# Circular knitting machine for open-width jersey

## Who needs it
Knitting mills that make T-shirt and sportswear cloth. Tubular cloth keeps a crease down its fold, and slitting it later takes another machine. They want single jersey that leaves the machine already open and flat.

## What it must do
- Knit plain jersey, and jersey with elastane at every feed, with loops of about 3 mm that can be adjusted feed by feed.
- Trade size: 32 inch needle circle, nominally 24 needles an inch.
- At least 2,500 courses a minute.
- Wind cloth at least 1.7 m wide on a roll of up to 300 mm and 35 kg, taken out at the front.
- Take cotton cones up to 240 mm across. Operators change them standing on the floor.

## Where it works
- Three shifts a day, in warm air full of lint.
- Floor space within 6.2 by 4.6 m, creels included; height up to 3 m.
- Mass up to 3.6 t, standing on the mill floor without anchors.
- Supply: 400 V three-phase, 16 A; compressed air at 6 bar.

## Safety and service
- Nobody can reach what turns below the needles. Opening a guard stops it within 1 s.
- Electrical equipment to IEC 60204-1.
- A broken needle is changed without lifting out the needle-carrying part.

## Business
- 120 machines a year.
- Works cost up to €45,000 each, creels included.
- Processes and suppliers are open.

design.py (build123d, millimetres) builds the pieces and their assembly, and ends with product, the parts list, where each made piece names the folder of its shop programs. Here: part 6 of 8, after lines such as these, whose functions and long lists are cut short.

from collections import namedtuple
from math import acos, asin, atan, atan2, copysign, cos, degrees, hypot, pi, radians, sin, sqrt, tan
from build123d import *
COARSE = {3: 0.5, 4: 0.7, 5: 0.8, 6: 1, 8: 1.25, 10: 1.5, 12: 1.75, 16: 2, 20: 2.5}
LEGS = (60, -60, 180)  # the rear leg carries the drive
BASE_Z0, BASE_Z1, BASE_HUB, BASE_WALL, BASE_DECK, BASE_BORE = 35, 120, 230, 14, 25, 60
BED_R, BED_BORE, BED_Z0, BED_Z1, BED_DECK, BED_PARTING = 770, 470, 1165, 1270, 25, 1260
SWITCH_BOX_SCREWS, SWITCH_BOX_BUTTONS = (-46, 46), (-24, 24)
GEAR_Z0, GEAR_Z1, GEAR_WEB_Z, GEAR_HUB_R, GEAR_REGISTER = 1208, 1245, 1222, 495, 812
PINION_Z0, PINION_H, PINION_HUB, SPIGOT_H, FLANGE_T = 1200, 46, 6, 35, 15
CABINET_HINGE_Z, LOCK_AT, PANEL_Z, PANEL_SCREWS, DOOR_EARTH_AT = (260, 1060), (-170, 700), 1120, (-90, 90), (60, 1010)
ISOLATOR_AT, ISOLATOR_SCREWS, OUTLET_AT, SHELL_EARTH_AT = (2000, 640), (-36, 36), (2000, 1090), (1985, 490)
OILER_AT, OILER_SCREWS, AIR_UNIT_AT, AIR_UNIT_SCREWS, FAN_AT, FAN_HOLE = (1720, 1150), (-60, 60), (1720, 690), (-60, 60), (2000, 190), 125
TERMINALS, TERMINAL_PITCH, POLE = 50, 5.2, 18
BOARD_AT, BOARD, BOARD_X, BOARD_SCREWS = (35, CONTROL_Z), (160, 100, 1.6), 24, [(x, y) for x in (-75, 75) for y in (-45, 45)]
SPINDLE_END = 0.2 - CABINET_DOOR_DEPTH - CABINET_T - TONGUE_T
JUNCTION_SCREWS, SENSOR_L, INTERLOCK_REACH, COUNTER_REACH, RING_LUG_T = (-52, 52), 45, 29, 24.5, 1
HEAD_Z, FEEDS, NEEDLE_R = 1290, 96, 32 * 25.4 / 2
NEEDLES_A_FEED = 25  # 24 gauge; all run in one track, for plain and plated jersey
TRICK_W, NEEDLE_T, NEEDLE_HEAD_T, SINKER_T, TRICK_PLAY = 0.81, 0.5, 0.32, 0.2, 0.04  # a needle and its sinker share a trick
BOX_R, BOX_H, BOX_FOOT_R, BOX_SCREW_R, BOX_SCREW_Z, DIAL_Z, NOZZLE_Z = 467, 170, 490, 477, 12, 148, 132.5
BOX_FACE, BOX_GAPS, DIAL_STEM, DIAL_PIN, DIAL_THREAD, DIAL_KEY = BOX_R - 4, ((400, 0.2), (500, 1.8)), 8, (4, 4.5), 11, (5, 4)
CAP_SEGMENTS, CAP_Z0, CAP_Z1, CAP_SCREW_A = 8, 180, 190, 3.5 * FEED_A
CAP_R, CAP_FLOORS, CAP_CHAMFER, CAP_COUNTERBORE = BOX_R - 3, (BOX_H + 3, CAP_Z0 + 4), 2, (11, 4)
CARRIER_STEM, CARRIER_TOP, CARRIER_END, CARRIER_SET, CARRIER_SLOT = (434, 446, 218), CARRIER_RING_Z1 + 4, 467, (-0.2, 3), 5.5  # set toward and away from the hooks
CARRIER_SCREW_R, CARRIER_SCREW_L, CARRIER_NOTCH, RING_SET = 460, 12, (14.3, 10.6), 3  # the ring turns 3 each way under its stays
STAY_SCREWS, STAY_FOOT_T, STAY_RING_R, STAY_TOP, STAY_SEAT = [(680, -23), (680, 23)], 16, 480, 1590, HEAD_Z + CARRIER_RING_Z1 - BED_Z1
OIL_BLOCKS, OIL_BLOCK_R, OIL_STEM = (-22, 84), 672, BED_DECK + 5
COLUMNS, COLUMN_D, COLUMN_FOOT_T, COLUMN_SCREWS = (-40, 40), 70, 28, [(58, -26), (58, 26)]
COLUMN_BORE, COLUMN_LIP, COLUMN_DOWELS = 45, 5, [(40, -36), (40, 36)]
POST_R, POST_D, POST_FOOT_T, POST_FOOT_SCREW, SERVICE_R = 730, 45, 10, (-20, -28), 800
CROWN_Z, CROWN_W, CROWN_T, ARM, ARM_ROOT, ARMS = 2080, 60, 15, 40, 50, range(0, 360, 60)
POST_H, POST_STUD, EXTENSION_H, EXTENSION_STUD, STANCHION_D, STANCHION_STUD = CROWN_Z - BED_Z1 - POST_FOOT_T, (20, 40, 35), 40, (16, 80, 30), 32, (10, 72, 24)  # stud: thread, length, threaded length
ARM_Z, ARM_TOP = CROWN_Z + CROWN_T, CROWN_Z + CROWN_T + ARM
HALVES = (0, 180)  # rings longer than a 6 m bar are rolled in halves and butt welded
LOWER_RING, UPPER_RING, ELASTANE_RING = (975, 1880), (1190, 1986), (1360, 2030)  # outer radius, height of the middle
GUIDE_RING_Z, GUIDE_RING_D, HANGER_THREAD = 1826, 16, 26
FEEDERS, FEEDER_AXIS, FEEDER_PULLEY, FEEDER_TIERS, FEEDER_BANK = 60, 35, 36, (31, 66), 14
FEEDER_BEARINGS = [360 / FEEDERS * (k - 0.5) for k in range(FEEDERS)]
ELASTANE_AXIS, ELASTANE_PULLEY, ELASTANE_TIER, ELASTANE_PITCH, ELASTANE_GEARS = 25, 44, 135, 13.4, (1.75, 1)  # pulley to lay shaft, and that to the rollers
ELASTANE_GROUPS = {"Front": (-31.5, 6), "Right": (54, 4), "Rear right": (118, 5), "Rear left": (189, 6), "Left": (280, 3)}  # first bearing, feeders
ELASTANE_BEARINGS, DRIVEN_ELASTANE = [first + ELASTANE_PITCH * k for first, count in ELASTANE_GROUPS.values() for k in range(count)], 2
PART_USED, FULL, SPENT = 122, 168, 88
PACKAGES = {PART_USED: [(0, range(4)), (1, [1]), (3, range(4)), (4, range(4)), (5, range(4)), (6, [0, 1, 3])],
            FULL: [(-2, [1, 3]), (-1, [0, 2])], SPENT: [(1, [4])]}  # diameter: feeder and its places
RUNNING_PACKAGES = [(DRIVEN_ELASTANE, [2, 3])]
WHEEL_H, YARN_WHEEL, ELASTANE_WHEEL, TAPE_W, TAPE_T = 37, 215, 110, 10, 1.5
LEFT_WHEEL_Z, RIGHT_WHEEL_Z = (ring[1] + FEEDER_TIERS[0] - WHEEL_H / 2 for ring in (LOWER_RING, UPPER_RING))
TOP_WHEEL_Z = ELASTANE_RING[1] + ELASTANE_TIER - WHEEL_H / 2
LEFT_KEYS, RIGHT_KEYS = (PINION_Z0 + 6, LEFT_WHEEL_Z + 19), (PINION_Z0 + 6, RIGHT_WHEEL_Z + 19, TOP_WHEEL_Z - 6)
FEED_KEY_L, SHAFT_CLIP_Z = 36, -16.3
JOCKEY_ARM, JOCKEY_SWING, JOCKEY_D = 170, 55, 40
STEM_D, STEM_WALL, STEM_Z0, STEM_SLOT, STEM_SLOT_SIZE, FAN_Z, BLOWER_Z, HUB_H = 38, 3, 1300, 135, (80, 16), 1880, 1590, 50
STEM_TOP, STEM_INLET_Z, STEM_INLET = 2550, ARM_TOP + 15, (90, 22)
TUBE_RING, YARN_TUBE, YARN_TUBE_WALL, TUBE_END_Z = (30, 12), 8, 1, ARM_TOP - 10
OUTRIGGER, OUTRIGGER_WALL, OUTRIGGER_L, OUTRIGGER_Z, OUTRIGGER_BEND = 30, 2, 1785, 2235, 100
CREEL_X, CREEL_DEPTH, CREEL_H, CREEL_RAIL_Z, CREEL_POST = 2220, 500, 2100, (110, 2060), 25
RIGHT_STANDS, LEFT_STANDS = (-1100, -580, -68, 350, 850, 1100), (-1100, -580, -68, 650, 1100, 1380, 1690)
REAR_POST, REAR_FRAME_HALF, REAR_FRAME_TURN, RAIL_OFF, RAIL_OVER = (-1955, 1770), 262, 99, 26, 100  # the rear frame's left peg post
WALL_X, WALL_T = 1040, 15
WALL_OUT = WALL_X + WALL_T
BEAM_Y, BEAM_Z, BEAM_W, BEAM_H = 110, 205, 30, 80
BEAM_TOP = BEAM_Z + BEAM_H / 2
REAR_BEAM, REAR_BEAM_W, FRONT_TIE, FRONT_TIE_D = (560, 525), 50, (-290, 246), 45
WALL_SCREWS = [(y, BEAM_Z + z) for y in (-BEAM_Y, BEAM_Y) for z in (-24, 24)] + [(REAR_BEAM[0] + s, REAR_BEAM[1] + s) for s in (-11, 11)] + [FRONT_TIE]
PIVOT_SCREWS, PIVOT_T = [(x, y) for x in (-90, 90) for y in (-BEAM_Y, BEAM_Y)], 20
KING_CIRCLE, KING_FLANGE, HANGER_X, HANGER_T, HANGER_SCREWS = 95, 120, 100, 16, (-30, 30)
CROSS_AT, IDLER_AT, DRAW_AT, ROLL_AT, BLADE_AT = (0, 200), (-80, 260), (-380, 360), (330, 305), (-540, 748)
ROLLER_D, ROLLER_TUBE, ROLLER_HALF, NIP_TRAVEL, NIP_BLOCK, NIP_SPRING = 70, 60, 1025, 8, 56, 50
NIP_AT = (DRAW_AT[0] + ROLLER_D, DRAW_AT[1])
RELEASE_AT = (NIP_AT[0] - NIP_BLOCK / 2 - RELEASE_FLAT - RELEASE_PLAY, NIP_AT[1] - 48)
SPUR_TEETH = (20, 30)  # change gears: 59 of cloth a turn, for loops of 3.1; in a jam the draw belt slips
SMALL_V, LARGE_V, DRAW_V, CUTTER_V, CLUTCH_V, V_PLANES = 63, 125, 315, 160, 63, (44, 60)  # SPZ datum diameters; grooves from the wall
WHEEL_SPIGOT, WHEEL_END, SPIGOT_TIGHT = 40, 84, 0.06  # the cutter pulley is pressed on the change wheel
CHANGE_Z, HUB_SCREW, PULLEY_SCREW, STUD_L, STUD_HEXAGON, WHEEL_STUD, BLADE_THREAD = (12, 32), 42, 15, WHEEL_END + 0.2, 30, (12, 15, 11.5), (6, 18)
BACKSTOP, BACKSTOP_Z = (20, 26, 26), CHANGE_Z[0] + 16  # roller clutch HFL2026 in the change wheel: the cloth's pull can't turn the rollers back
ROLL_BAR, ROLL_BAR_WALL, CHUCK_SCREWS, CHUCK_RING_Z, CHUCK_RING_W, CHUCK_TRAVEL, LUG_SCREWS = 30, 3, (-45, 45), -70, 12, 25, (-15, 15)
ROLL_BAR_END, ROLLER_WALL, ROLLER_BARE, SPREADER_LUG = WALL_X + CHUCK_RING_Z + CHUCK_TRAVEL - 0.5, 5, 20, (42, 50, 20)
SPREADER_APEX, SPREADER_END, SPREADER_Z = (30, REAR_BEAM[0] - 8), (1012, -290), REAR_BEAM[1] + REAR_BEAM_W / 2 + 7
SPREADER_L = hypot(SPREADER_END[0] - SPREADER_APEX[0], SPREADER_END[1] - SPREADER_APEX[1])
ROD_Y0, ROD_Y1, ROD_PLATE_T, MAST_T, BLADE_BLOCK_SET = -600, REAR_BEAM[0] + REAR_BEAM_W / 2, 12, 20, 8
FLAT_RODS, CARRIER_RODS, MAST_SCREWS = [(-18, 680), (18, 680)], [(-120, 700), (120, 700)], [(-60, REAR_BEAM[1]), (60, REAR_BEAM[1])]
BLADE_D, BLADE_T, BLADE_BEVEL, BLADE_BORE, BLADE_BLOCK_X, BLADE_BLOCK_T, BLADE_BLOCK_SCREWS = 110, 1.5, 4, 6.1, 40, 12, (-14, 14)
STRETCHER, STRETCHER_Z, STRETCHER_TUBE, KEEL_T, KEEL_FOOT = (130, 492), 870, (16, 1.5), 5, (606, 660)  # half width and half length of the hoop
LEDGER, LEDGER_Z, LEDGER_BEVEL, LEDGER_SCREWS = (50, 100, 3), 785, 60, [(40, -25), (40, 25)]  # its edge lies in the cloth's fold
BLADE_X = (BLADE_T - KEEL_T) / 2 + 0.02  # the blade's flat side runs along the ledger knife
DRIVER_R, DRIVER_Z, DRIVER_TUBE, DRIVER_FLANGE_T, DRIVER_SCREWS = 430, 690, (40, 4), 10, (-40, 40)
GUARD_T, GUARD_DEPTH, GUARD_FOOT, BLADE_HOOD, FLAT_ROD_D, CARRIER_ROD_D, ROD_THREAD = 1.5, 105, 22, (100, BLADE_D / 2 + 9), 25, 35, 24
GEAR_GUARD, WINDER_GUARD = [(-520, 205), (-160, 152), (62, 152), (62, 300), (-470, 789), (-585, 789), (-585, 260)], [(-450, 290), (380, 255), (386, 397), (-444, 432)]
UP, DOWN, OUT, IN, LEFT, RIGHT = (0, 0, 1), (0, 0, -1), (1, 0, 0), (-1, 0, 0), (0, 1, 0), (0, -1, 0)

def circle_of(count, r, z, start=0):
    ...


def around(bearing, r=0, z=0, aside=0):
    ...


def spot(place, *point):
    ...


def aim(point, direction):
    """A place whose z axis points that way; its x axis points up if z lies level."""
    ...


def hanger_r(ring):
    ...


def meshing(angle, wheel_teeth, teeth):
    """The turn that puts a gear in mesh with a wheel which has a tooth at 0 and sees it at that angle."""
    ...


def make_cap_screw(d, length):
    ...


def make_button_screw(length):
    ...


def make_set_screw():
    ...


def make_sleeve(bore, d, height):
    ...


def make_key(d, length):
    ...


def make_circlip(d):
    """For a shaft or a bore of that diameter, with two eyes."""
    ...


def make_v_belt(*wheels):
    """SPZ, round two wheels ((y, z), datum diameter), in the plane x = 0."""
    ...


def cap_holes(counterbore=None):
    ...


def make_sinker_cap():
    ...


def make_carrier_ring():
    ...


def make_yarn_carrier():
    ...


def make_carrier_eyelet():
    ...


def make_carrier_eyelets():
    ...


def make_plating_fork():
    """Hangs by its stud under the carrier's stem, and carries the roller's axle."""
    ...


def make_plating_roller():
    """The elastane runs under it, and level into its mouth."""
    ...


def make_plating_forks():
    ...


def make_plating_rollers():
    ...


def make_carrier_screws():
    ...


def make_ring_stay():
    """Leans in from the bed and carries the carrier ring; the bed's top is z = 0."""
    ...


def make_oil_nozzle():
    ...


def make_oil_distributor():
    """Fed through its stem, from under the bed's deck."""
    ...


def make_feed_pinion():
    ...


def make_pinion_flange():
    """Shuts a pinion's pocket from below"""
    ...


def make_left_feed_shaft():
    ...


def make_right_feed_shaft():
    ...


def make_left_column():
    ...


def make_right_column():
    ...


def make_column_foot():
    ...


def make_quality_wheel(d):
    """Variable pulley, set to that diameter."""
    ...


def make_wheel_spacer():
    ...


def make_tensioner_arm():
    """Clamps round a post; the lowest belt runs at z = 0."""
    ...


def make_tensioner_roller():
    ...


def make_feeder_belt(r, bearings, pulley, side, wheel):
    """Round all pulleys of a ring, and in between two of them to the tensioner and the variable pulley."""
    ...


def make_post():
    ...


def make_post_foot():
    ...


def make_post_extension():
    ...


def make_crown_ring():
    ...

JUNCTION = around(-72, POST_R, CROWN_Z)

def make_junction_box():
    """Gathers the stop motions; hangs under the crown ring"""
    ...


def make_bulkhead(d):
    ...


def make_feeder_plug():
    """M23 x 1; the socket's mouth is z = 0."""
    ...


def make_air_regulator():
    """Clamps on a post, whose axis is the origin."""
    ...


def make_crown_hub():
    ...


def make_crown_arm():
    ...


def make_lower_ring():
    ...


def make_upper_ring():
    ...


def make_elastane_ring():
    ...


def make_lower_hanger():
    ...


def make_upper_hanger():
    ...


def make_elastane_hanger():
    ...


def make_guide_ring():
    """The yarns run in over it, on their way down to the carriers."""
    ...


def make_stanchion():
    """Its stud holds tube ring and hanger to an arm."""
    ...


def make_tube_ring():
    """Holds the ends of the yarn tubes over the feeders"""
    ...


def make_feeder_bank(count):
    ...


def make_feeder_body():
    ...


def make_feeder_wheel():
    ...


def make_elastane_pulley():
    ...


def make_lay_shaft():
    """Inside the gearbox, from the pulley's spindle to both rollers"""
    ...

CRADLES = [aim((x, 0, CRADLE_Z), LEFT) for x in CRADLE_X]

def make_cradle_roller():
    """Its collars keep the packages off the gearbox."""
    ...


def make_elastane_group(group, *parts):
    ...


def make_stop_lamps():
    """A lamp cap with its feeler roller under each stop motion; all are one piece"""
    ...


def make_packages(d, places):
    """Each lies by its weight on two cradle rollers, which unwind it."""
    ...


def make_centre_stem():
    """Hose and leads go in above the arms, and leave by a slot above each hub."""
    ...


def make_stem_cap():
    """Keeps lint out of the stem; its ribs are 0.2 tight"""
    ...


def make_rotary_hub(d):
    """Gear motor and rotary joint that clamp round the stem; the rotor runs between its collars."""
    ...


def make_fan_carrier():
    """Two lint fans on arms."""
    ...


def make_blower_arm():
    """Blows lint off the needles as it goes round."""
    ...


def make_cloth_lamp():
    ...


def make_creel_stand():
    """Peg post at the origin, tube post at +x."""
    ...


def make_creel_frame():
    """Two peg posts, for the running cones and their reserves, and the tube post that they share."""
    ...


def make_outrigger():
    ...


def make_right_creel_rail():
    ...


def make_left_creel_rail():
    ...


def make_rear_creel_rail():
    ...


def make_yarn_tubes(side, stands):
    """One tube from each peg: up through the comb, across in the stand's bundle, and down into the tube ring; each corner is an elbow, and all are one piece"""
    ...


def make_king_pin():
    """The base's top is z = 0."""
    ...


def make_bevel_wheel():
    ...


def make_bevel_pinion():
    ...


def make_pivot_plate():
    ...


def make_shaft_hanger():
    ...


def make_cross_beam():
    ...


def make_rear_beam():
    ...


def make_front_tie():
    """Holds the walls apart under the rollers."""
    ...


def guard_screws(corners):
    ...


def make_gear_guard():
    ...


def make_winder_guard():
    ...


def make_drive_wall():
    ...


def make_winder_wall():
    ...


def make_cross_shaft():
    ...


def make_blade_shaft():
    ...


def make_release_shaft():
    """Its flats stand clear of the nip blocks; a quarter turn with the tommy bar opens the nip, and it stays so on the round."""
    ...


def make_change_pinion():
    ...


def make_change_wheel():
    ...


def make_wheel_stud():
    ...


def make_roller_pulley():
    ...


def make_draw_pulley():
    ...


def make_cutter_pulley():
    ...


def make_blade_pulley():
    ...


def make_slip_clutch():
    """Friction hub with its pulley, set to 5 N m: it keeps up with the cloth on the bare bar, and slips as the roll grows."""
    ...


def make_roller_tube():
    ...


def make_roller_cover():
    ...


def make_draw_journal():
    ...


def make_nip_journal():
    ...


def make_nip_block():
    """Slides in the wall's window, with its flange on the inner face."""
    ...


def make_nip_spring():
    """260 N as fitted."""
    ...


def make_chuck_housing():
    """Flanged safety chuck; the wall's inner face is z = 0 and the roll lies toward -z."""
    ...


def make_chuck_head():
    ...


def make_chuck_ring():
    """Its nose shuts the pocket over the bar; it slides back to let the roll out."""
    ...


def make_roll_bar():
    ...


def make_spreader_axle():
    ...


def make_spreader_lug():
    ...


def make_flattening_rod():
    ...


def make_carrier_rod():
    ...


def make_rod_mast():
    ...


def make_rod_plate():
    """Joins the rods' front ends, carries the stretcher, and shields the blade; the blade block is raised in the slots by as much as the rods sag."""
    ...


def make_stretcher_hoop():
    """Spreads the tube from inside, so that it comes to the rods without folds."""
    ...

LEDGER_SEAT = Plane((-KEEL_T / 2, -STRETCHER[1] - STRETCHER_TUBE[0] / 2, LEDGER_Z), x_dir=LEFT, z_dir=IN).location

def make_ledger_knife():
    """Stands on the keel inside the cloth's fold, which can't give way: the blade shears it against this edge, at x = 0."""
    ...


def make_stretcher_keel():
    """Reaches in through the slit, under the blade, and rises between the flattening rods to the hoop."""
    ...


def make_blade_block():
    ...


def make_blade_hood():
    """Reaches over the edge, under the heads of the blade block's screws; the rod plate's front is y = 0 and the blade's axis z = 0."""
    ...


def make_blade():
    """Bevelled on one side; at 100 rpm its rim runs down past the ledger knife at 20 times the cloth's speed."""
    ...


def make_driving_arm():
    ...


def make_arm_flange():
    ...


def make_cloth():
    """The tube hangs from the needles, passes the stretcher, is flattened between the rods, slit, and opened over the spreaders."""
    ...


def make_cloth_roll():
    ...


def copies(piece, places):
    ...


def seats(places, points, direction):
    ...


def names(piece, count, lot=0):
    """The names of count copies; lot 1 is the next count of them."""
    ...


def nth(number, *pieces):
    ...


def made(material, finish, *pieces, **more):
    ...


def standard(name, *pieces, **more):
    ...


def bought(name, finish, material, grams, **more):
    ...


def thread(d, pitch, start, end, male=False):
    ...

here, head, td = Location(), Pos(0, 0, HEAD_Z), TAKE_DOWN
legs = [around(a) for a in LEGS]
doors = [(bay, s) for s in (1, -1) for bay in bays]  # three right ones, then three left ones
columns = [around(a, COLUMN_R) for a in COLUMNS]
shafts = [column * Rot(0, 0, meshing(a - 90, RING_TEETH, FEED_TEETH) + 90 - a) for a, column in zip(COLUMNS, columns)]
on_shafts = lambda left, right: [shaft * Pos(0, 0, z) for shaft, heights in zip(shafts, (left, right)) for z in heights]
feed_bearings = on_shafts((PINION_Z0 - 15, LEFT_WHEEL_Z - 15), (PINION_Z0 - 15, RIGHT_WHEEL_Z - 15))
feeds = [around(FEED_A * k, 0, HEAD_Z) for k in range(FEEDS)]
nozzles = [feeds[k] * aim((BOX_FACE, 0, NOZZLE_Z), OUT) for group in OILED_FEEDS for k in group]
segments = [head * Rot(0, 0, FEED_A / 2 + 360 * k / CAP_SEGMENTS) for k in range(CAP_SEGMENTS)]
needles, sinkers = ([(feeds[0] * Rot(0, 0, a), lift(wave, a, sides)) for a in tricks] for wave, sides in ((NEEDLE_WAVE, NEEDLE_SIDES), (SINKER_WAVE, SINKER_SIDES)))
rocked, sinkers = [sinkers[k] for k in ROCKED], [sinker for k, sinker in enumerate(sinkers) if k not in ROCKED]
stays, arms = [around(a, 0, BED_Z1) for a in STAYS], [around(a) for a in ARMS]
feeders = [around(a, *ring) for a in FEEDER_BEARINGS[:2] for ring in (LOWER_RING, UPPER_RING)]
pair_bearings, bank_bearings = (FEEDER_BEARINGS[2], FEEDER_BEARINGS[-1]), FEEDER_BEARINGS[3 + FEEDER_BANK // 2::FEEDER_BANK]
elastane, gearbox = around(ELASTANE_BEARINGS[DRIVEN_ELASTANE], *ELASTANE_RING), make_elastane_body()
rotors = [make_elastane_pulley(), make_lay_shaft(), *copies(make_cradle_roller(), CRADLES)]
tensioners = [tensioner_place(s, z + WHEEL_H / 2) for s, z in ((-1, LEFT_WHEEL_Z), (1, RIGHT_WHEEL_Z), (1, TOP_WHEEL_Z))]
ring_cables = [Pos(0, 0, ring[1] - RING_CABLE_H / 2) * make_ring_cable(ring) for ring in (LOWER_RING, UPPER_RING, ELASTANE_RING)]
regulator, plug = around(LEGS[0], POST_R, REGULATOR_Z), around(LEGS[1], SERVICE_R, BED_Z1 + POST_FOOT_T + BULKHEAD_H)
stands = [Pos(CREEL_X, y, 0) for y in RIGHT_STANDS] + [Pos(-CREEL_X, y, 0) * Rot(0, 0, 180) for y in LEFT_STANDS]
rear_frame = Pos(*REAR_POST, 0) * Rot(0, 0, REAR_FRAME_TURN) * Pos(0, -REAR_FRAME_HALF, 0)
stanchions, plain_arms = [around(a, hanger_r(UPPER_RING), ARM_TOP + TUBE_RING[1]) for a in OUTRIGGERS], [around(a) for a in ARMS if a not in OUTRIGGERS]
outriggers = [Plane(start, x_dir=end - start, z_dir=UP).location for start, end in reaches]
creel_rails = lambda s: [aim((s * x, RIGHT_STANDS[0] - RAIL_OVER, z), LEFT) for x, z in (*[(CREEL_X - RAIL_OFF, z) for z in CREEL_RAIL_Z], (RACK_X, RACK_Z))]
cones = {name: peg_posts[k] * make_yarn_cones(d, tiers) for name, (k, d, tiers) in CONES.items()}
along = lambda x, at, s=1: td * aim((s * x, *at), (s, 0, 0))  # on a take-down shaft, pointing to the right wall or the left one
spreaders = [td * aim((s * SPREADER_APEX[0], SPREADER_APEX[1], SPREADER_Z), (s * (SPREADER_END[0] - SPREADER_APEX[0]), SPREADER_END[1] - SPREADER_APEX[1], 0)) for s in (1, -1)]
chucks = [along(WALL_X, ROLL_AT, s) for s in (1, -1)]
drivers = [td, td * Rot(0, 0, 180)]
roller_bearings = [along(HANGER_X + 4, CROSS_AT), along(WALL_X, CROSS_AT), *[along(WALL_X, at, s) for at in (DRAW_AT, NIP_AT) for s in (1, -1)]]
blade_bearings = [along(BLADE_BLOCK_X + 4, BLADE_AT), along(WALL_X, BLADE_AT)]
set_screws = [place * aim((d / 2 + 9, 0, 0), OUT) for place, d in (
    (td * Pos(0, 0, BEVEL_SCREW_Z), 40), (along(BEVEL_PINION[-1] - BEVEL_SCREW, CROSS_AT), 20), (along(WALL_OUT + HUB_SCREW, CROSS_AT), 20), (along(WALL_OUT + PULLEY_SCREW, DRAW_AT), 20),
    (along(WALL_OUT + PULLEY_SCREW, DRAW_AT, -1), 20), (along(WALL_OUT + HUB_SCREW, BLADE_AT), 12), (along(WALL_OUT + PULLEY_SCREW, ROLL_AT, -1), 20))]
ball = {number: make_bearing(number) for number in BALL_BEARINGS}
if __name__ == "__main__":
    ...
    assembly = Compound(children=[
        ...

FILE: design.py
        *copies(make_sinker_cap(), segments),  # Sinker cap
        *copies(make_cap_screw(6, 25), seats(segments, [(x, y, CAP_Z1 - CAP_COUNTERBORE[1]) for x, y, _ in cap_holes()[0].points], UP)),  # Sinker cap screw
        head * make_carrier_ring(),  # Carrier ring-1
        *copies(make_yarn_carrier(), feeds),  # Yarn carrier
        feeds[0] * Pos(CARRIER_SCREW_R, 0, CARRIER_TOP) * make_cap_screw(5, CARRIER_SCREW_L),  # Carrier screw-1
        feeds[0] * make_carrier_eyelet(),  # Carrier eyelet-1
        feeds[0] * make_plating_fork(),  # Plating fork-1
        feeds[0] * make_plating_roller(),  # Plating roller-1
        feeds[0] * make_carrier_screws(),  # Carrier screws-1
        feeds[0] * make_carrier_eyelets(),  # Carrier eyelets-1
        feeds[0] * make_plating_forks(),  # Plating forks-1
        feeds[0] * make_plating_rollers(),  # Plating rollers-1
        *copies(make_ring_stay(), stays),  # Ring stay
        *copies(make_cap_screw(8, 30), seats(stays, [(*at, STAY_FOOT_T) for at in STAY_SCREWS], UP) + seats(stays, [(STAY_RING_R, 0, STAY_TOP - BED_Z1 - 13)], UP)),  # Stay screw
        *copies(make_oil_nozzle(), nozzles),  # Oil nozzle
        *copies(make_oil_distributor(), [around(a, OIL_BLOCK_R, BED_Z1) for a in OIL_BLOCKS]),  # Oil distributor

        *copies(make_feed_pinion(), on_shafts([PINION_Z0], [PINION_Z0])),  # Feed pinion
        *copies(make_pinion_flange(), [column * Pos(0, 0, BED_Z0) for column in columns]),  # Pinion flange
        shafts[0] * Pos(0, 0, PINION_Z0) * make_left_feed_shaft(),  # Left feed shaft-1
        shafts[1] * Pos(0, 0, PINION_Z0) * make_right_feed_shaft(),  # Right feed shaft-1
        *copies(ball["6205"][0], feed_bearings),  # Feed bearing inner
        *copies(ball["6205"][1], feed_bearings),  # Feed bearing outer
        *copies(make_key(25, 36), on_shafts(LEFT_KEYS, RIGHT_KEYS)),  # Feed key
        *copies(make_circlip(25), seats(shafts, [(0, 0, PINION_Z0 + SHAFT_CLIP_Z + 0.1)], UP)),  # Shaft circlip
        *copies(make_circlip(52), [column * Pos(0, 0, z) for column, z in zip(columns, (LEFT_WHEEL_Z, RIGHT_WHEEL_Z))]),  # Column circlip
        columns[0] * Pos(0, 0, BED_Z1) * make_left_column(),  # Left column-1
        columns[1] * Pos(0, 0, BED_Z1) * make_right_column(),  # Right column-1
        *copies(make_column_foot(), [column * Pos(0, 0, BED_Z1) for column in columns]),  # Column foot
        *copies(make_cap_screw(8, 30), seats(columns, [(*at, BED_Z1 + COLUMN_FOOT_T - 10) for at in COLUMN_SCREWS], UP)),  # Column screw
        *copies(make_sleeve(0, 6, 40), seats(columns, [(*at, BED_Z1 + COLUMN_FOOT_T) for at in COLUMN_DOWELS], DOWN)),  # Column dowel
        *copies(make_quality_wheel(YARN_WHEEL), on_shafts(*[(z, z + WHEEL_H) for z in (LEFT_WHEEL_Z, RIGHT_WHEEL_Z)])),  # Quality wheel
        shafts[1] * Pos(0, 0, RIGHT_WHEEL_Z + 2 * WHEEL_H) * make_wheel_spacer(),  # Wheel spacer-1
        shafts[1] * Pos(0, 0, TOP_WHEEL_Z) * make_quality_wheel(ELASTANE_WHEEL),  # Elastane wheel-1
        *copies(make_tensioner_arm(), tensioners),  # Tensioner arm
        *copies(make_tensioner_roller(), seats(tensioners, [(JOCKEY_ARM, 0, 0)], UP)),  # Tensioner roller
        *copies(make_feeder_belt(LOWER_RING[0] + FEEDER_AXIS, FEEDER_BEARINGS, FEEDER_PULLEY, -1, YARN_WHEEL), [Pos(0, 0, LOWER_RING[1] + z - TAPE_W / 2) for z in FEEDER_TIERS]),  # Lower feeder belt
        *copies(make_feeder_belt(UPPER_RING[0] + FEEDER_AXIS, FEEDER_BEARINGS, FEEDER_PULLEY, 1, YARN_WHEEL), [Pos(0, 0, UPPER_RING[1] + z - TAPE_W / 2) for z in FEEDER_TIERS]),  # Upper feeder belt
        Pos(0, 0, ELASTANE_RING[1] + ELASTANE_TIER - TAPE_W / 2) * make_feeder_belt(ELASTANE_RING[0] + ELASTANE_AXIS, ELASTANE_BEARINGS, ELASTANE_PULLEY, 1, ELASTANE_WHEEL),  # Elastane belt-1

        *copies(make_post_foot(), [around(a, POST_R, BED_Z1) for a in LEGS]),  # Post foot
        *copies(make_cap_screw(8, 25), seats([around(a, POST_R, BED_Z1) for a in LEGS], [(*POST_FOOT_SCREW, POST_FOOT_T)], UP)),  # Post foot screw
        *copies(make_post(), [around(a, POST_R, BED_Z1 + POST_FOOT_T) for a in LEGS]),  # Post
        around(LEGS[0], POST_R, ARM_TOP) * make_post_extension(),  # Post extension-1
        *copies(make_cap_screw(16, 80), [around(a, POST_R, ARM_TOP) for a in LEGS[1:]]),  # Crown screw
        around(LEGS[0], SERVICE_R, BED_Z1 + POST_FOOT_T) * make_bulkhead(16),  # Air union-1
        around(LEGS[1], SERVICE_R, BED_Z1 + POST_FOOT_T) * make_bulkhead(23),  # Feeder socket-1
        plug * make_feeder_plug(),  # Feeder plug-1
        regulator * make_air_regulator(),  # Air regulator-1
        JUNCTION * make_junction_box(),  # Junction box-1
        *copies(make_cap_screw(5, 10), seats([JUNCTION], [(0, y, -3) for y in JUNCTION_SCREWS], DOWN)),  # Junction screw
        Pos(0, 0, CROWN_Z) * make_crown_ring(),  # Crown ring-1
        Pos(0, 0, CROWN_Z) * make_crown_hub(),  # Crown hub-1
        *copies(make_crown_arm(), [arm * Pos(0, 0, ARM_Z) for arm in arms]),  # Crown arm
        *copies(make_lower_ring(), [around(a, 0, LOWER_RING[1]) for a in HALVES]),  # Lower ring
        *copies(make_upper_ring(), [around(a, 0, UPPER_RING[1]) for a in HALVES]),  # Upper ring
        *copies(make_elastane_ring(), [around(a, 0, ELASTANE_RING[1]) for a in HALVES]),  # Elastane ring
        ring_cables[0],  # Lower ring cable-1
        ring_cables[1],  # Upper ring cable-1
        ring_cables[2],  # Elastane ring cable-1
        Pos(0, 0, GUIDE_RING_Z) * make_guide_ring(),  # Guide ring-1
        *copies(make_lower_hanger(), seats(arms, [(hanger_r(LOWER_RING), 0, ARM_Z)], UP)),  # Lower hanger
        *copies(make_upper_hanger(), seats(arms, [(hanger_r(UPPER_RING), 0, ARM_Z)], UP)),  # Upper hanger
        *copies(make_elastane_hanger(), seats(arms, [(hanger_r(ELASTANE_RING), 0, ARM_Z)], UP)),  # Elastane hanger
        *copies(make_cap_screw(10, 60), seats(arms, [(hanger_r(ring), 0, ARM_TOP) for ring in (LOWER_RING, ELASTANE_RING)], UP)),  # Hanger screw
        *copies(make_stanchion(), stanchions),  # Stanchion
        *copies(make_tube_ring(), [around(a, 0, ARM_TOP) for a in HALVES]),  # Tube ring
        *copies(make_cap_screw(10, 70), seats(plain_arms, [(hanger_r(UPPER_RING), 0, ARM_TOP + TUBE_RING[1])], UP)),  # Tube ring screw
        *copies(make_feeder_body(), feeders[:4]),  # Feeder body
        *copies(make_feeder_wheel(), feeders[:4]),  # Feeder wheel
        *copies(make_feeder_bank(1), [around(a) for a in pair_bearings]),  # Feeder pair
        *copies(make_feeder_bank(FEEDER_BANK), [around(a) for a in bank_bearings]),  # Feeder bank
        elastane * gearbox,  # Elastane body-1
        elastane * make_elastane_pulley(),  # Elastane pulley-1
        elastane * make_lay_shaft(),  # Lay shaft-1
        *copies(make_cradle_roller(), [elastane * cradle for cradle in CRADLES]),  # Cradle roller
        here * make_elastane_group("Front", gearbox),  # Front elastane bodies-1
        here * make_elastane_group("Front", *rotors),  # Front cradle rollers-1
        here * make_elastane_group("Right", gearbox),  # Right elastane bodies-1
        here * make_elastane_group("Right", *rotors),  # Right cradle rollers-1
        here * make_elastane_group("Rear right", gearbox),  # Rear right elastane bodies-1
        here * make_elastane_group("Rear right", *rotors),  # Rear right cradle rollers-1
        here * make_elastane_group("Rear left", gearbox),  # Rear left elastane bodies-1
        here * make_elastane_group("Rear left", *rotors),  # Rear left cradle rollers-1
        here * make_elastane_group("Left", gearbox),  # Left elastane bodies-1
        here * make_elastane_group("Left", *rotors),  # Left cradle rollers-1
        Pos(0, 0, ELASTANE_RING[1]) * make_stop_lamps(),  # Stop lamps-1
        here * make_packages(PART_USED, RUNNING_PACKAGES),  # Running packages-1
        here * make_packages(PART_USED, PACKAGES[PART_USED]),  # Packages-1
        here * make_packages(FULL, PACKAGES[FULL]),  # Full packages-1
        here * make_packages(SPENT, PACKAGES[SPENT]),  # Spent package-1
        Pos(0, 0, STEM_Z0) * make_centre_stem(),  # Centre stem-1
        Pos(0, 0, STEM_TOP) * make_stem_cap(),  # Stem cap-1
        Pos(0, 0, FAN_Z) * make_rotary_hub(120),  # Fan hub-1
        Pos(0, 0, FAN_Z) * make_fan_carrier(),  # Fan carrier-1
        Pos(0, 0, BLOWER_Z) * make_rotary_hub(86),  # Blower hub-1
        Pos(0, 0, BLOWER_Z) * make_blower_arm(),  # Blower arm-1
        Pos(0, 0, STEM_Z0) * make_cloth_lamp(),  # Cloth lamp-1

        *copies(make_creel_stand(), stands),  # Creel stand
        rear_frame * make_creel_frame(),  # Creel frame-1
        *copies(make_right_creel_rail(), creel_rails(1)),  # Right creel rail
        *copies(make_left_creel_rail(), creel_rails(-1)),  # Left creel rail
        *copies(make_rear_creel_rail(), [aim((RAIL_OFF + 10 - CREEL_X, REAR_POST[1] - RAIL_OFF, z), OUT) for z in CREEL_RAIL_Z]),  # Rear creel rail
        *copies(make_outrigger(), outriggers),  # Outrigger
        *copies(make_cap_screw(8, 16), seats(outriggers, [(0, 0, OUTRIGGER_WALL - OUTRIGGER / 2)], UP)),  # Outrigger screw
        here * make_yarn_tubes(1, stands[:6]),  # Right yarn tubes-1
        here * make_yarn_tubes(-1, [*stands[6:10], stands[11], rear_frame]),  # Left yarn tubes-1
        cones["Right grey cones"],  # Right grey cones-1
        cones["Left grey cones"],  # Left grey cones-1
        cones["Rear grey cones"],  # Rear grey cones-1
        cones["Right white cones"],  # Right white cones-1
        cones["Left white cones"],  # Left white cones-1

        td * Pos(0, 0, BASE_Z1) * make_king_pin(),  # King pin-1
        *copies(make_cap_screw(10, 35), seats([td], circle_of(3, KING_CIRCLE / 2, BASE_Z1 + FLANGE_T, 60), UP)),  # King pin screw
        td * Pos(0, 0, CROSS_AT[1]) * make_bevel_wheel(),  # Bevel wheel-1
        along(0, CROSS_AT, -1) * make_bevel_pinion(),  # Bevel pinion-1
        *copies(make_set_screw(), set_screws),  # Set screw
        Pos(0, 0, BEAM_TOP) * ball["6206"][0],  # Pivot bearing inner-1
        Pos(0, 0, BEAM_TOP) * ball["6206"][1],  # Pivot bearing outer-1
        td * Pos(0, 0, BEAM_TOP) * make_pivot_plate(),  # Pivot plate-1
        *copies(make_cap_screw(10, 35), seats([td], [(*at, BEAM_TOP + PIVOT_T) for at in PIVOT_SCREWS], UP)),  # Pivot screw
        td * Pos(HANGER_X, *CROSS_AT) * make_shaft_hanger(),  # Shaft hanger-1
        *copies(make_cap_screw(8, 30), seats([td], [(HANGER_X + 8, y, BEAM_TOP + PIVOT_T) for y in HANGER_SCREWS], UP)),  # Shaft hanger screw
        *copies(make_cross_beam(), [td * Pos(0, y, BEAM_Z) for y in (-BEAM_Y, BEAM_Y)]),  # Cross beam
        td * Pos(0, *REAR_BEAM) * make_rear_beam(),  # Rear beam-1
        td * Pos(0, *FRONT_TIE) * make_front_tie(),  # Front tie-1
        td * Pos(WALL_X, 0, 0) * make_drive_wall(),  # Drive wall-1
        td * Pos(-WALL_X, 0, 0) * make_winder_wall(),  # Winder wall-1
        *copies(make_cap_screw(10, 35), [along(WALL_OUT, at, s) for s in (1, -1) for at in WALL_SCREWS]),  # Wall screw
        *copies(ball["6004"][0], roller_bearings),  # Roller bearing inner
        *copies(ball["6004"][1], roller_bearings),  # Roller bearing outer
        along(0, CROSS_AT) * make_cross_shaft(),  # Cross shaft-1
        along(WALL_OUT, CROSS_AT) * make_change_pinion(),  # Change pinion-1
        along(WALL_OUT, IDLER_AT) * Rot(0, 0, meshing(degrees(atan2(CROSS_AT[0] - IDLER_AT[0], IDLER_AT[1] - CROSS_AT[1])), *SPUR_TEETH)) * make_change_wheel(),  # Change wheel-1
        along(WALL_OUT + BACKSTOP_Z, IDLER_AT) * make_sleeve(*BACKSTOP),  # Backstop-1
        along(WALL_OUT, IDLER_AT) * make_wheel_stud(),  # Wheel stud-1
        *copies(make_roller_tube(), [along(-ROLLER_HALF, at) for at in (DRAW_AT, NIP_AT)]),  # Roller tube
        *copies(make_roller_cover(), [along(ROLLER_BARE - ROLLER_HALF, at) for at in (DRAW_AT, NIP_AT)]),  # Roller cover
        *copies(make_draw_journal(), [along(ROLLER_HALF, DRAW_AT, s) for s in (1, -1)]),  # Draw journal
        *copies(make_nip_journal(), [along(ROLLER_HALF, NIP_AT, s) for s in (1, -1)]),  # Nip journal
        *copies(make_nip_block(), [td * Pos(s * WALL_X, *NIP_AT) * Rot(0, 90 - 90 * s, 0) for s in (1, -1)]),  # Nip block
        *copies(make_nip_spring(), seats([td], [(s * (WALL_X + WALL_T / 2), NIP_AT[0] + NIP_BLOCK / 2, NIP_AT[1]) for s in (1, -1)], LEFT)),  # Nip spring
        along(0, RELEASE_AT) * make_release_shaft(),  # Release shaft-1
        along(WALL_OUT, DRAW_AT) * make_draw_pulley(),  # Draw pulley-1
        along(WALL_OUT, DRAW_AT, -1) * make_roller_pulley(),  # Roller pulley-1
        along(-WALL_OUT - WHEEL_END, IDLER_AT, -1) * make_cutter_pulley(),  # Cutter pulley-1
        td * Pos(WALL_OUT + V_PLANES[0], 0, 0) * make_v_belt((IDLER_AT, SMALL_V), (DRAW_AT, DRAW_V)),  # Draw belt-1
        td * Pos(WALL_OUT + V_PLANES[1], 0, 0) * make_v_belt((IDLER_AT, CUTTER_V), (BLADE_AT, SMALL_V)),  # Blade belt-1
        td * Pos(-WALL_OUT - V_PLANES[0], 0, 0) * make_v_belt((DRAW_AT, LARGE_V), (ROLL_AT, CLUTCH_V)),  # Winder belt-1
        td * Pos(WALL_OUT, 0, 0) * make_gear_guard(),  # Gear guard-1
        td * Pos(-WALL_OUT, 0, 0) * make_winder_guard(),  # Winder guard-1
        *copies(make_button_screw(12), [along(WALL_OUT + GUARD_T, at, s) for s, corners in ((1, GEAR_GUARD), (-1, WINDER_GUARD)) for at in guard_screws(corners)]),  # Guard screw
        *copies(make_chuck_housing(), chucks),  # Chuck housing
        *copies(make_chuck_head(), chucks),  # Chuck head
        *copies(make_chuck_ring(), chucks),  # Chuck ring
        *copies(make_cap_screw(10, 25), seats(chucks, [(0, y, -12) for y in CHUCK_SCREWS], DOWN)),  # Chuck screw
        along(WALL_OUT, ROLL_AT, -1) * make_slip_clutch(),  # Slip clutch-1
        td * Pos(0, *ROLL_AT) * make_roll_bar(),  # Roll bar-1
        *copies(make_spreader_axle(), spreaders),  # Spreader axle
        *copies(make_sleeve(20.1, 50, SPREADER_L - 135), seats(spreaders, [(0, 0, 75)], UP)),  # Spreader roller
        *copies(make_spreader_lug(), [td * Pos(s * WALL_X, SPREADER_END[1], SPREADER_Z - 17) * Rot(0, 0, 90 - 90 * s) for s in (1, -1)]),  # Spreader lug
        *copies(make_cap_screw(8, 30), [along(WALL_OUT, (SPREADER_END[1] + y, SPREADER_Z - 17), s) for s in (1, -1) for y in LUG_SCREWS]
                + seats(spreaders, [(7, 0, 0), (7, 0, SPREADER_L)], OUT)),  # Spreader screw
        td * Pos(0, ROD_Y1, 0) * make_rod_mast(),  # Rod mast-1
        td * Pos(0, ROD_Y0, 0) * make_rod_plate(),  # Rod plate-1
        *copies(make_flattening_rod(), seats([td], [(x, ROD_Y0, z) for x, z in FLAT_RODS], LEFT)),  # Flattening rod
        *copies(make_carrier_rod(), seats([td], [(x, ROD_Y0, z) for x, z in CARRIER_RODS], LEFT)),  # Carrier rod
        *copies(make_cap_screw(10, 25), seats([td], [(x, ROD_Y0 - ROD_PLATE_T, z) for x, z in FLAT_RODS + CARRIER_RODS], RIGHT)),  # Rod screw
        *copies(make_cap_screw(10, 35), seats([td], [(x, ROD_Y1 + MAST_T, z) for x, z in FLAT_RODS + CARRIER_RODS + MAST_SCREWS], LEFT)),  # Mast screw
        td * make_stretcher_keel(),  # Stretcher keel-1
        td * Pos(0, 0, STRETCHER_Z) * make_stretcher_hoop(),  # Stretcher hoop-1
        td * Pos(BLADE_BLOCK_X, *BLADE_AT) * make_blade_block(),  # Blade block-1
        td * Pos(0, ROD_Y0 - ROD_PLATE_T, BLADE_AT[1]) * make_blade_hood(),  # Blade hood-1
        *copies(make_cap_screw(6, 25), seats([td], [(BLADE_BLOCK_X + BLADE_BLOCK_T / 2, ROD_Y0 - ROD_PLATE_T - GUARD_T, BLADE_AT[1] + z) for z in BLADE_BLOCK_SCREWS], RIGHT)),  # Blade block screw
        *copies(ball["6001"][0], blade_bearings),  # Blade bearing inner
        *copies(ball["6001"][1], blade_bearings),  # Blade bearing outer
        along(0, BLADE_AT) * make_blade_shaft(),  # Blade shaft-1
        along(BLADE_X, BLADE_AT) * make_blade(),  # Blade-1
        along(BLADE_T / 2 - BLADE_X, BLADE_AT, -1) * make_button_screw(12),  # Blade screw-1
        td * LEDGER_SEAT * make_ledger_knife(),  # Ledger knife-1
        *copies(make_cap_screw(5, 8), seats([td * LEDGER_SEAT], [(*at, LEDGER[2]) for at in LEDGER_SCREWS], UP)),  # Ledger screw
        along(WALL_OUT, BLADE_AT) * make_blade_pulley(),  # Blade pulley-1
        *copies(make_driving_arm(), drivers),  # Driving arm
        *copies(make_arm_flange(), [arm * end for arm in drivers for end in (Pos(DRIVER_R, 0, GEAR_WEB_Z - DRIVER_FLANGE_T), aim((WALL_X, 0, DRIVER_Z), IN))]),  # Arm flange
        *copies(make_cap_screw(10, 25), seats(drivers, [(DRIVER_R, y, GEAR_WEB_Z - DRIVER_FLANGE_T) for y in DRIVER_SCREWS], DOWN)
                + seats(drivers, [(WALL_X - DRIVER_FLANGE_T, y, DRIVER_Z) for y in DRIVER_SCREWS], IN)),  # Arm screw
        td * make_cloth(),  # Cloth-1
        td * Pos(0, *ROLL_AT) * make_cloth_roll(),  # Cloth roll-1
    ])

    # ------------------------------------------------------------ product
    GREEN, CAGE, GREY, BLACK = "#39423f paint", "#2b322f paint", "#8d8a80 paint", "black plastic"
    IRON, MILD, SHEET, C45, ALU = "cast iron GJL-300", "mild steel S235", "steel DC01", "steel C45", "aluminium 6061-T6"
    hands = [("Right" if s > 0 else "Left", k % 3 + 1) for k, (_, s) in enumerate(doors)]
    elastane_names, cradle_names = ([f"{group} {part}-1" for group, (_, count) in ELASTANE_GROUPS.items() for _ in range(count)] for part in ("elastane bodies", "cradle rollers"))
    elastane_names[DRIVEN_ELASTANE] = "Elastane body-1"
    feeder_sets = [*zip(names("Feeder pair", 2), pair_bearings), *zip(names("Feeder bank", len(bank_bearings)), bank_bearings)]
    needle_sets, sinker_sets = names("Needle set", NEEDLES_A_FEED), names("Sinker set", len(sinkers)) + names("Short sinker set", len(rocked))
    carriers = names("Yarn carrier", FEEDS)
    packages = {"Packages-1": PART_USED, "Full packages-1": FULL, "Spent package-1": SPENT}
    creel_sides = ["Right"] * len(RIGHT_STANDS) + ["Left"] * len(LEFT_STANDS) + ["Rear"]
    creel_names = [*names("Creel stand", len(stands)), "Creel frame-1"]
    levels = ("Lower", "Upper", "Elastane")
    half_at = lambda tier, bearing: f"{tier} ring-{1 if cos(radians(bearing)) > 0 else 2}"
    rings_of = lambda bearing, n: nth(n, f"{bearing} inner", f"{bearing} outer")
    tapped_m5 = lambda points, direction: [thread(5, 0.8, at, tuple(Vector(at) + Vector(direction) * 12)) for at in points]
    stud = lambda d, pitch, length: [thread(d, pitch, (0, 0, 0), (0, 0, -length), male=True)]
    stud_end = lambda d, length, threaded: [thread(d, COARSE[d], (0, 0, threaded - length), (0, 0, -length), male=True)]

    pieces = {
        **made(IRON, GREEN, "Base", "Leg", "Drive leg"),
        **made(IRON, GREEN, "Bed", threads=[thread(20, 2.5, spot(leg, POST_R, 0, BED_Z1), spot(leg, POST_R, 0, BED_Z1 - 34)) for leg in legs]),
        **made("aluminium A356", GREEN, "Leg hood"),
        **made(SHEET, GREEN, "Leg cover", "Belt cover", "Cabinet shell", "Cabinet side", "Cabinet lid", "Cabinet partition", "Service hatch", "Cabinet door"),
        **made("FR4", "green plastic", "Stop-motion board"),
        **made("stainless steel 304", "stainless steel", "Button plate", "Lock tongue", "Stretcher keel", "Stretcher hoop"),
        **made("galvanised steel DX51D", "zinc steel", "Mounting plate", "Cable bar"),
        **made(MILD, CAGE, "Right meeting stile", "Left meeting stile", "Right hinge stile", "Left hinge stile", "Door rail", "Door brace", "Bolt keeper"),
        **made(SHEET, CAGE, "Right lattice", "Left lattice", "Right slope panel", "Left slope panel", "Right shelf", "Left shelf", "Kick panel", "Door gusset", "Gear guard", "Winder guard", "Blade hood"),
        **made(SHEET, "white paint", "Notice plate"),
        **made(MILD, "#9fc4a8 paint", "Latch plate", "Latch lever", "Latch keeper"),
        **made(MILD, GREEN, "Motor shelf", "Motor back plate", "Motor gusset", "Tension lug", "Plate rail", "Hatch strip", "Post foot"),
        **made(MILD, "blackened steel", "Race clamp", "Tension bar"),
        **made("ductile iron GJS-600", "cast iron", "Ring gear"),
        **made(IRON, "cast iron", "Cam ring", "Bearing cartridge", "Pinion flange"),
        **made("alloy steel 42CrMo4", "steel", "Pinion shaft", "Needle cylinder", "Rocking ring"),
        **made(C45, "steel", "Cylinder seat", "Feed pinion", "Left feed shaft", "Right feed shaft", "King pin", "Bevel wheel", "Bevel pinion", "Cross shaft",
               "Blade shaft", "Release shaft", "Bearing spacer"),
        **made("case-hardening steel 16MnCr5", "steel", "Change pinion", "Change wheel"),
        **made(C45, "blackened steel", "Pulley collar", "Turning cap", "End washer", "Roller pulley", "Blade pulley", "Cutter pulley", "Carrier ring"),
        **made(C45, "steel", "Wheel stud", threads=stud_end(*WHEEL_STUD)),
        **made(IRON, "blackened steel", "Cam box", threads=[thread(10, 1, (BOX_FACE, 0, DIAL_Z), (BOX_R - 17, 0, DIAL_Z))]),
        **made("free-cutting steel 11SMnPb30", "blackened steel", "Stitch dial", threads=[thread(10, 1, (0, 0, -1.5), (0, 0, -DIAL_THREAD), male=True)]),
        **made("bearing steel 100Cr6", "steel", "Raising cam", "Stitch cam"),
        **made("case-hardening steel 16MnCr5", "blackened steel", "Sinker cam", "Sinker cap"),
        **made("alloy steel 42CrMo4", "blackened steel", "Yarn carrier"),
        **made("ductile iron", "black paint", "Ring stay"),
        **made(MILD, "#7d7a5e paint", "Left column", "Right column", "Column foot"),
        **made(ALU, "aluminium", "Main pulley", "Motor pulley", "Wheel spacer", "Draw pulley"),
        **made(C45, "chrome", "Post", threads=stud_end(*POST_STUD) + [thread(16, 2, (0, 0, POST_H), (0, 0, POST_H - 29))]),
        **made(C45, "chrome", "Post extension", threads=stud_end(*EXTENSION_STUD)),
        **made(C45, "chrome", "Flattening rod", "Carrier rod"),
        **made(MILD, GREY, "Crown ring", "Crown hub", "Crown arm", "Lower ring", "Upper ring", "Elastane ring", "Guide ring", "Lower hanger", "Elastane hanger", "Tube ring", "Centre stem"),
        **made(MILD, GREY, "Upper hanger", threads=[thread(10, 1.5, (0, 0, 0), (0, 0, -22))]),
        **made(MILD, GREY, "Stanchion", threads=stud_end(*STANCHION_STUD)),
        **made(MILD, "#5c5f5c paint", "Right creel rail", "Left creel rail", "Rear creel rail", "Outrigger"),
        **made(MILD, CAGE, "Pivot plate", "Shaft hanger", "Cross beam", "Rear beam", "Front tie", "Winder wall", "Spreader lug", "Rod mast", "Rod plate", "Blade block", "Driving arm", "Arm flange"),
        **made(MILD, CAGE, "Drive wall", threads=[thread(12, 1.75, (0, *IDLER_AT), (WALL_T, *IDLER_AT))]),
        **made("structural steel S355", "steel", "Roller tube", "Draw journal", "Nip journal", "Roll bar"),
        **made("rubber NBR", "#7d6c42 plastic", "Roller cover"),
        **made("bronze CuSn12", "bronze", "Nip block"),
        **made("spring steel", "steel", "Nip spring"),
        **made("tool steel D2", "steel", "Blade", "Ledger knife"),

        **standard("ISO4762 M16x45", "Base screw"), **standard("ISO4762 M16x55", "Leg screw"), **standard("ISO4762 M16x80", "Crown screw"),
        **standard("ISO4762 M12x45", "Motor screw"), **standard("ISO4762 M12x60", "Tension bar screw"), **standard("ISO4762 M12x25", "Motor end screw"),
        **standard("ISO7040 M12", "Motor nut"), **standard("ISO4762 M10x60", "Hanger screw"),
        **standard("ISO4762 M10x70", "Tube ring screw"), **standard("ISO4762 M8x16", "Outrigger screw"),
        **standard("ISO4762 M10x35", "Bracket screw", "King pin screw", "Pivot screw", "Wall screw", "Mast screw"),
        **standard("ISO4762 M10x25", "End screw", "Cabinet screw", "Chuck screw", "Rod screw", "Arm screw"),
        **standard("ISO4762 M8x80", "Cylinder screw"), **standard("ISO4762 M8x25", "Cam ring screw", "Cam box screw", "Post foot screw"),
        **standard("ISO4762 M8x30", "Flange screw", "Stay screw", "Column screw", "Shaft hanger screw", "Spreader screw"),
        **standard("ISO4762 M6x25", "Sinker cap screw", "Blade block screw"), **standard("ISO4026 M6x10", "Set screw"),
        **standard("ISO4762 M5x12", "Carrier screw"), **standard("ISO4762 M5x8", "Ledger screw"), **standard("ISO2338 4x12", "Rocking ring pin"),
        **standard("ISO4762 M4x25", "Switch box screw"), **standard("ISO4762 M3x8", "Board screw"),
        **standard("ISO4762 M5x10", "Device screw", "Panel screw", "Side screw", "Hatch screw", "Junction screw"), **standard("ISO4017 M8x70", "Tension screw"),
        **standard("STUD M6x16", "Earth stud"), **standard("ISO4032 M6", "Earth nut"), **standard("ISO2338 5x12", "Cap pin"), **standard("ISO2338 6x40", "Column dowel"),
        **standard("ORING 88x3", "Cartridge O-ring", material="rubber NBR"), **standard("ORING 128x3", "Flange O-ring", material="rubber NBR"),
        **standard("ISO7380 M6x20", "Hood screw", "Hinge screw", "Race screw", finish="blackened steel"),
        **standard("ISO7380 M6x12", "Cover screw", "Plate screw", "Tongue screw", "Earth screw", "Blade screw", "Guard screw"),
        **standard("BEARING 6207", "Pinion bearing inner", "Pinion bearing outer"), **standard("BEARING 6205", "Feed bearing inner", "Feed bearing outer"),
        **standard("BEARING 6206", "Pivot bearing inner", "Pivot bearing outer"), **standard("BEARING 6004", "Roller bearing inner", "Roller bearing outer"),
        **standard("BEARING 6001", "Blade bearing inner", "Blade bearing outer"),
        **standard("four-point wire race ball bearing 1060 x 1100 x 20", "Main race inner", "Main race outer", material="bearing steel 100Cr6", finish="steel", grams=3000),
        **standard("machine guard hinge, pin 10, right hand", "Right hinge leaf", "Right hinge knuckle", material=MILD, finish=CAGE),
        **standard("machine guard hinge, pin 10, left hand", "Left hinge leaf", "Left hinge knuckle", material=MILD, finish=CAGE),
        **standard("weld-on barrel bolt 10 with friction spring", "Bolt barrel", "Door bolt", material=MILD, finish="steel"),
        "Latch screw": bought("shoulder screw 10 x 8, M8 x 8, with locking patch", "zinc steel", C45, 18, threads=stud(8, 1.25, 8)),
        "Pulley key": bought("parallel key DIN 6885 A 10x8x50", "steel", C45, 30),
        "Feed key": bought("parallel key DIN 6885 A 8x7x36", "steel", C45, 15),
        "Backstop": bought("drawn cup roller clutch with needle bearings HFL2026, 20 x 26 x 26, 28 N m", "steel", "bearing steel 100Cr6", 30),
        "Levelling foot": bought("levelling foot M20, pad 90", "zinc steel", MILD, 750, threads=[thread(20, 2.5, (0, 0, 26), (0, 0, 72), male=True)]),
        "Emergency stop": bought("emergency stop button 22 mm, 2 NC", "#c0281e plastic", "PA6", 60, threads=stud(22, 1.5, 16)),
        "Inch button": bought("push button 22 mm, 1 NO", "#d8d8d0 plastic", "PA6", 35, threads=stud(22, 1.5, 16)),
        "Panel nut": bought("ring nut M22x1.5", BLACK, "PA6", 3, threads=[thread(22, 1.5, (0, 0, 0), (0, 0, 6))]),
        "Switch box": bought("two-way push-button enclosure", BLACK, "ABS", 80, threads=[thread(16, 1, (22, y, 0), (6, y, 0)) for y in SWITCH_BOX_BUTTONS]),
        "Start button": bought("square push button 16 mm, green, 1 NO", "#1f6b45 plastic", "PA6", 12, threads=stud(16, 1, 14)),
        "Stop button": bought("square push button 16 mm, red, 1 NC", "#a82430 plastic", "PA6", 12, threads=stud(16, 1, 14)),
        "Door buffer": bought("buffer 16 with M6 stud", BLACK, "PA6", 8, threads=stud(6, 1, 12)),
        "Door interlock": bought("inductive safety sensor M12, 24 V", "nickel", "brass C360", 30, threads=[thread(12, 1, (0, 0, 0), (0, 0, INTERLOCK_REACH), male=True)]),
        "Turn counter": bought("inductive sensor M12, 24 V, oil-tight, with sealing nut", "nickel", "brass C360", 30, threads=[thread(12, 1, (0, 0, 0), (0, 0, COUNTER_REACH), male=True)]),
        "Drain plug": bought("magnetic drain plug M16x1.5 with bonded seal", "zinc steel", C45, 40, threads=stud(16, 1.5, 12)),
        "Filler plug": bought("breather plug M20x1.5 with bonded seal", "brass", "brass C360", 70, threads=stud(20, 1.5, 12)),
        "Sight glass": bought("oil sight glass M20x1.5 with bonded seal", "brass", "brass C360", 45, threads=stud(20, 1.5, 12)),
        "Shaft seal": bought("radial shaft seal DIN 3760 A 45x72x8", "black rubber", "rubber NBR", 28),
        "Shaft circlip": bought("circlip DIN 471 25x1.2", "blackened steel", "spring steel", 2, flexible=True),
        "Column circlip": bought("circlip DIN 472 52x2", "blackened steel", "spring steel", 8, flexible=True),
        "Tie mount": bought("screw-in cable tie mount M6", BLACK, "PA6", 2, threads=stud(6, 1, 10)),
        "Tie pad": bought("self-adhesive cable tie mount 28 x 28", BLACK, "PA6", 3),
        "Stem cap": bought("ribbed plug for round tube 38 x 3", "black plastic", "PP", 5),
        "Grommet": bought("grommet 30 for a hole of 40", "black rubber", "rubber EPDM", 9),
        "Door seal": bought("self-adhesive foam strip 10 x 6, 3.2 m", "black rubber", "foam", 30),
        "Guard clip": bought("double tube clip for two tubes 25", CAGE, MILD, 120),
        "Motor case": bought("induction motor IEC 132M B5, 6 pole, 400 V 5.5 kW, 960 rpm", "#3d5a73 paint", IRON, 66000),
        "Motor shaft": bought("induction motor IEC 132M B5, 6 pole, 400 V 5.5 kW, 960 rpm", "steel", C45, 1950, threads=[thread(12, 1.75, (0, 0, 79.5), (0, 0, 52))]),
        "Lock body": bought("quarter-turn cabinet lock 22", "chrome", "zinc", 45, threads=stud(22, 1.5, 20)),
        "Lock spindle": bought("quarter-turn cabinet lock 22", BLACK, "zinc", 50, threads=[thread(6, 1, (0, 0, SPINDLE_END), (0, 0, SPINDLE_END + 13))]),
        "Motor gland": bought("cable gland M20 for cable 10", "grey plastic", "PA6", 12, threads=stud(20, 1.5, 10)),
        "Gland nut": bought("lock nut M20x1.5", "grey plastic", "PA6", 2, threads=[thread(20, 1.5, (0, 0, 0), (0, 0, 6))]),
        "Inverter": bought("inverter 400 V 5.5 kW with brake chopper and safe stop 1", "dark grey plastic", "PC-ABS", 3800),
        "DIN rail": bought("DIN rail 35 x 7.5 x 290", "zinc steel", SHEET, 100),
        "Wiring duct": bought("slotted wiring duct 40 x 60, 1.2 m", "grey plastic", "PVC", 450),
        "Brake resistor": bought("brake resistor 75 ohm 200 W in an aluminium case, with thermal cut-out", "aluminium", ALU, 560),
        "Control breaker": bought("circuit breaker 2 pole 400 V 4 A, rail clip", "white plastic", "PA6", 240),
        "Earth terminals": bought("5 earth terminals 6 mm2, rail clip", "#7fae3a plastic", "PA6", 120),
        "Board carrier": bought("board carrier for 160 x 100, rail clip", "#3d7a4e plastic", "PA6", 150,
                                threads=[thread(3, 0.5, (BOARD_X, *at), (BOARD_X - 10, *at)) for at in BOARD_SCREWS]),
        "Filter fan": bought("snap-in filter fan 150, 24 V 5 W, 65 m3/h", "light grey plastic", "ABS", 450),
        "Outlet filter": bought("snap-in outlet filter 150", "light grey plastic", "ABS", 160),
        "Air unit": bought("air service unit G1/4 with lockable dump valve, filter regulator and branch block", "aluminium", ALU, 900,
                           threads=tapped_m5([(x, 0, 0) for x in AIR_UNIT_SCREWS], RIGHT)),
        "Breaker": bought("circuit breaker 3 pole 400 V 20 A, rail clip", "white plastic", "PA6", 360),
        "Contactor": bought("contactor 400 V 18 A, coil 24 V, rail clip", "grey plastic", "PA6", 420),
        "Power supply": bought("power supply 400 V to 24 V 240 W, rail clip", "aluminium", ALU, 750),
        "Safety relay": bought("safety relay 24 V, rail clip", "yellow plastic", "PA6", 190),
        "Terminal block": bought(f"{TERMINALS} terminals 2.5 mm2 with plug-in bridges, rail clip", "grey plastic", "PA6", 8 * TERMINALS),
        "Control panel": bought("knitting controller with display and turn counter, 24 V 10 W", "light grey plastic", "ABS", 900, threads=tapped_m5([(0, y, 0) for y in PANEL_SCREWS], OUT)),
        "Main switch": bought("lockable main switch 400 V 32 A, enclosed", "yellow plastic", "PC", 350, threads=tapped_m5([(0, 0, z) for z in ISOLATOR_SCREWS], LEFT)),
        "Oiler": bought("pulse needle oiler, 3 litres, 24 V 20 W", "#d9d4bd plastic", "PP", 2600, threads=tapped_m5([(x, 0, 0) for x in OILER_SCREWS], RIGHT)),
        "Needle set": bought(f"{FEEDS} latch needles 95 x {NEEDLE_T}, 24 gauge", "steel", "spring steel", 100),
        "Sinker set": bought(f"{FEEDS} rocking sinkers 48 x {SINKER_T} with spring leg", "steel", "spring steel", 15),
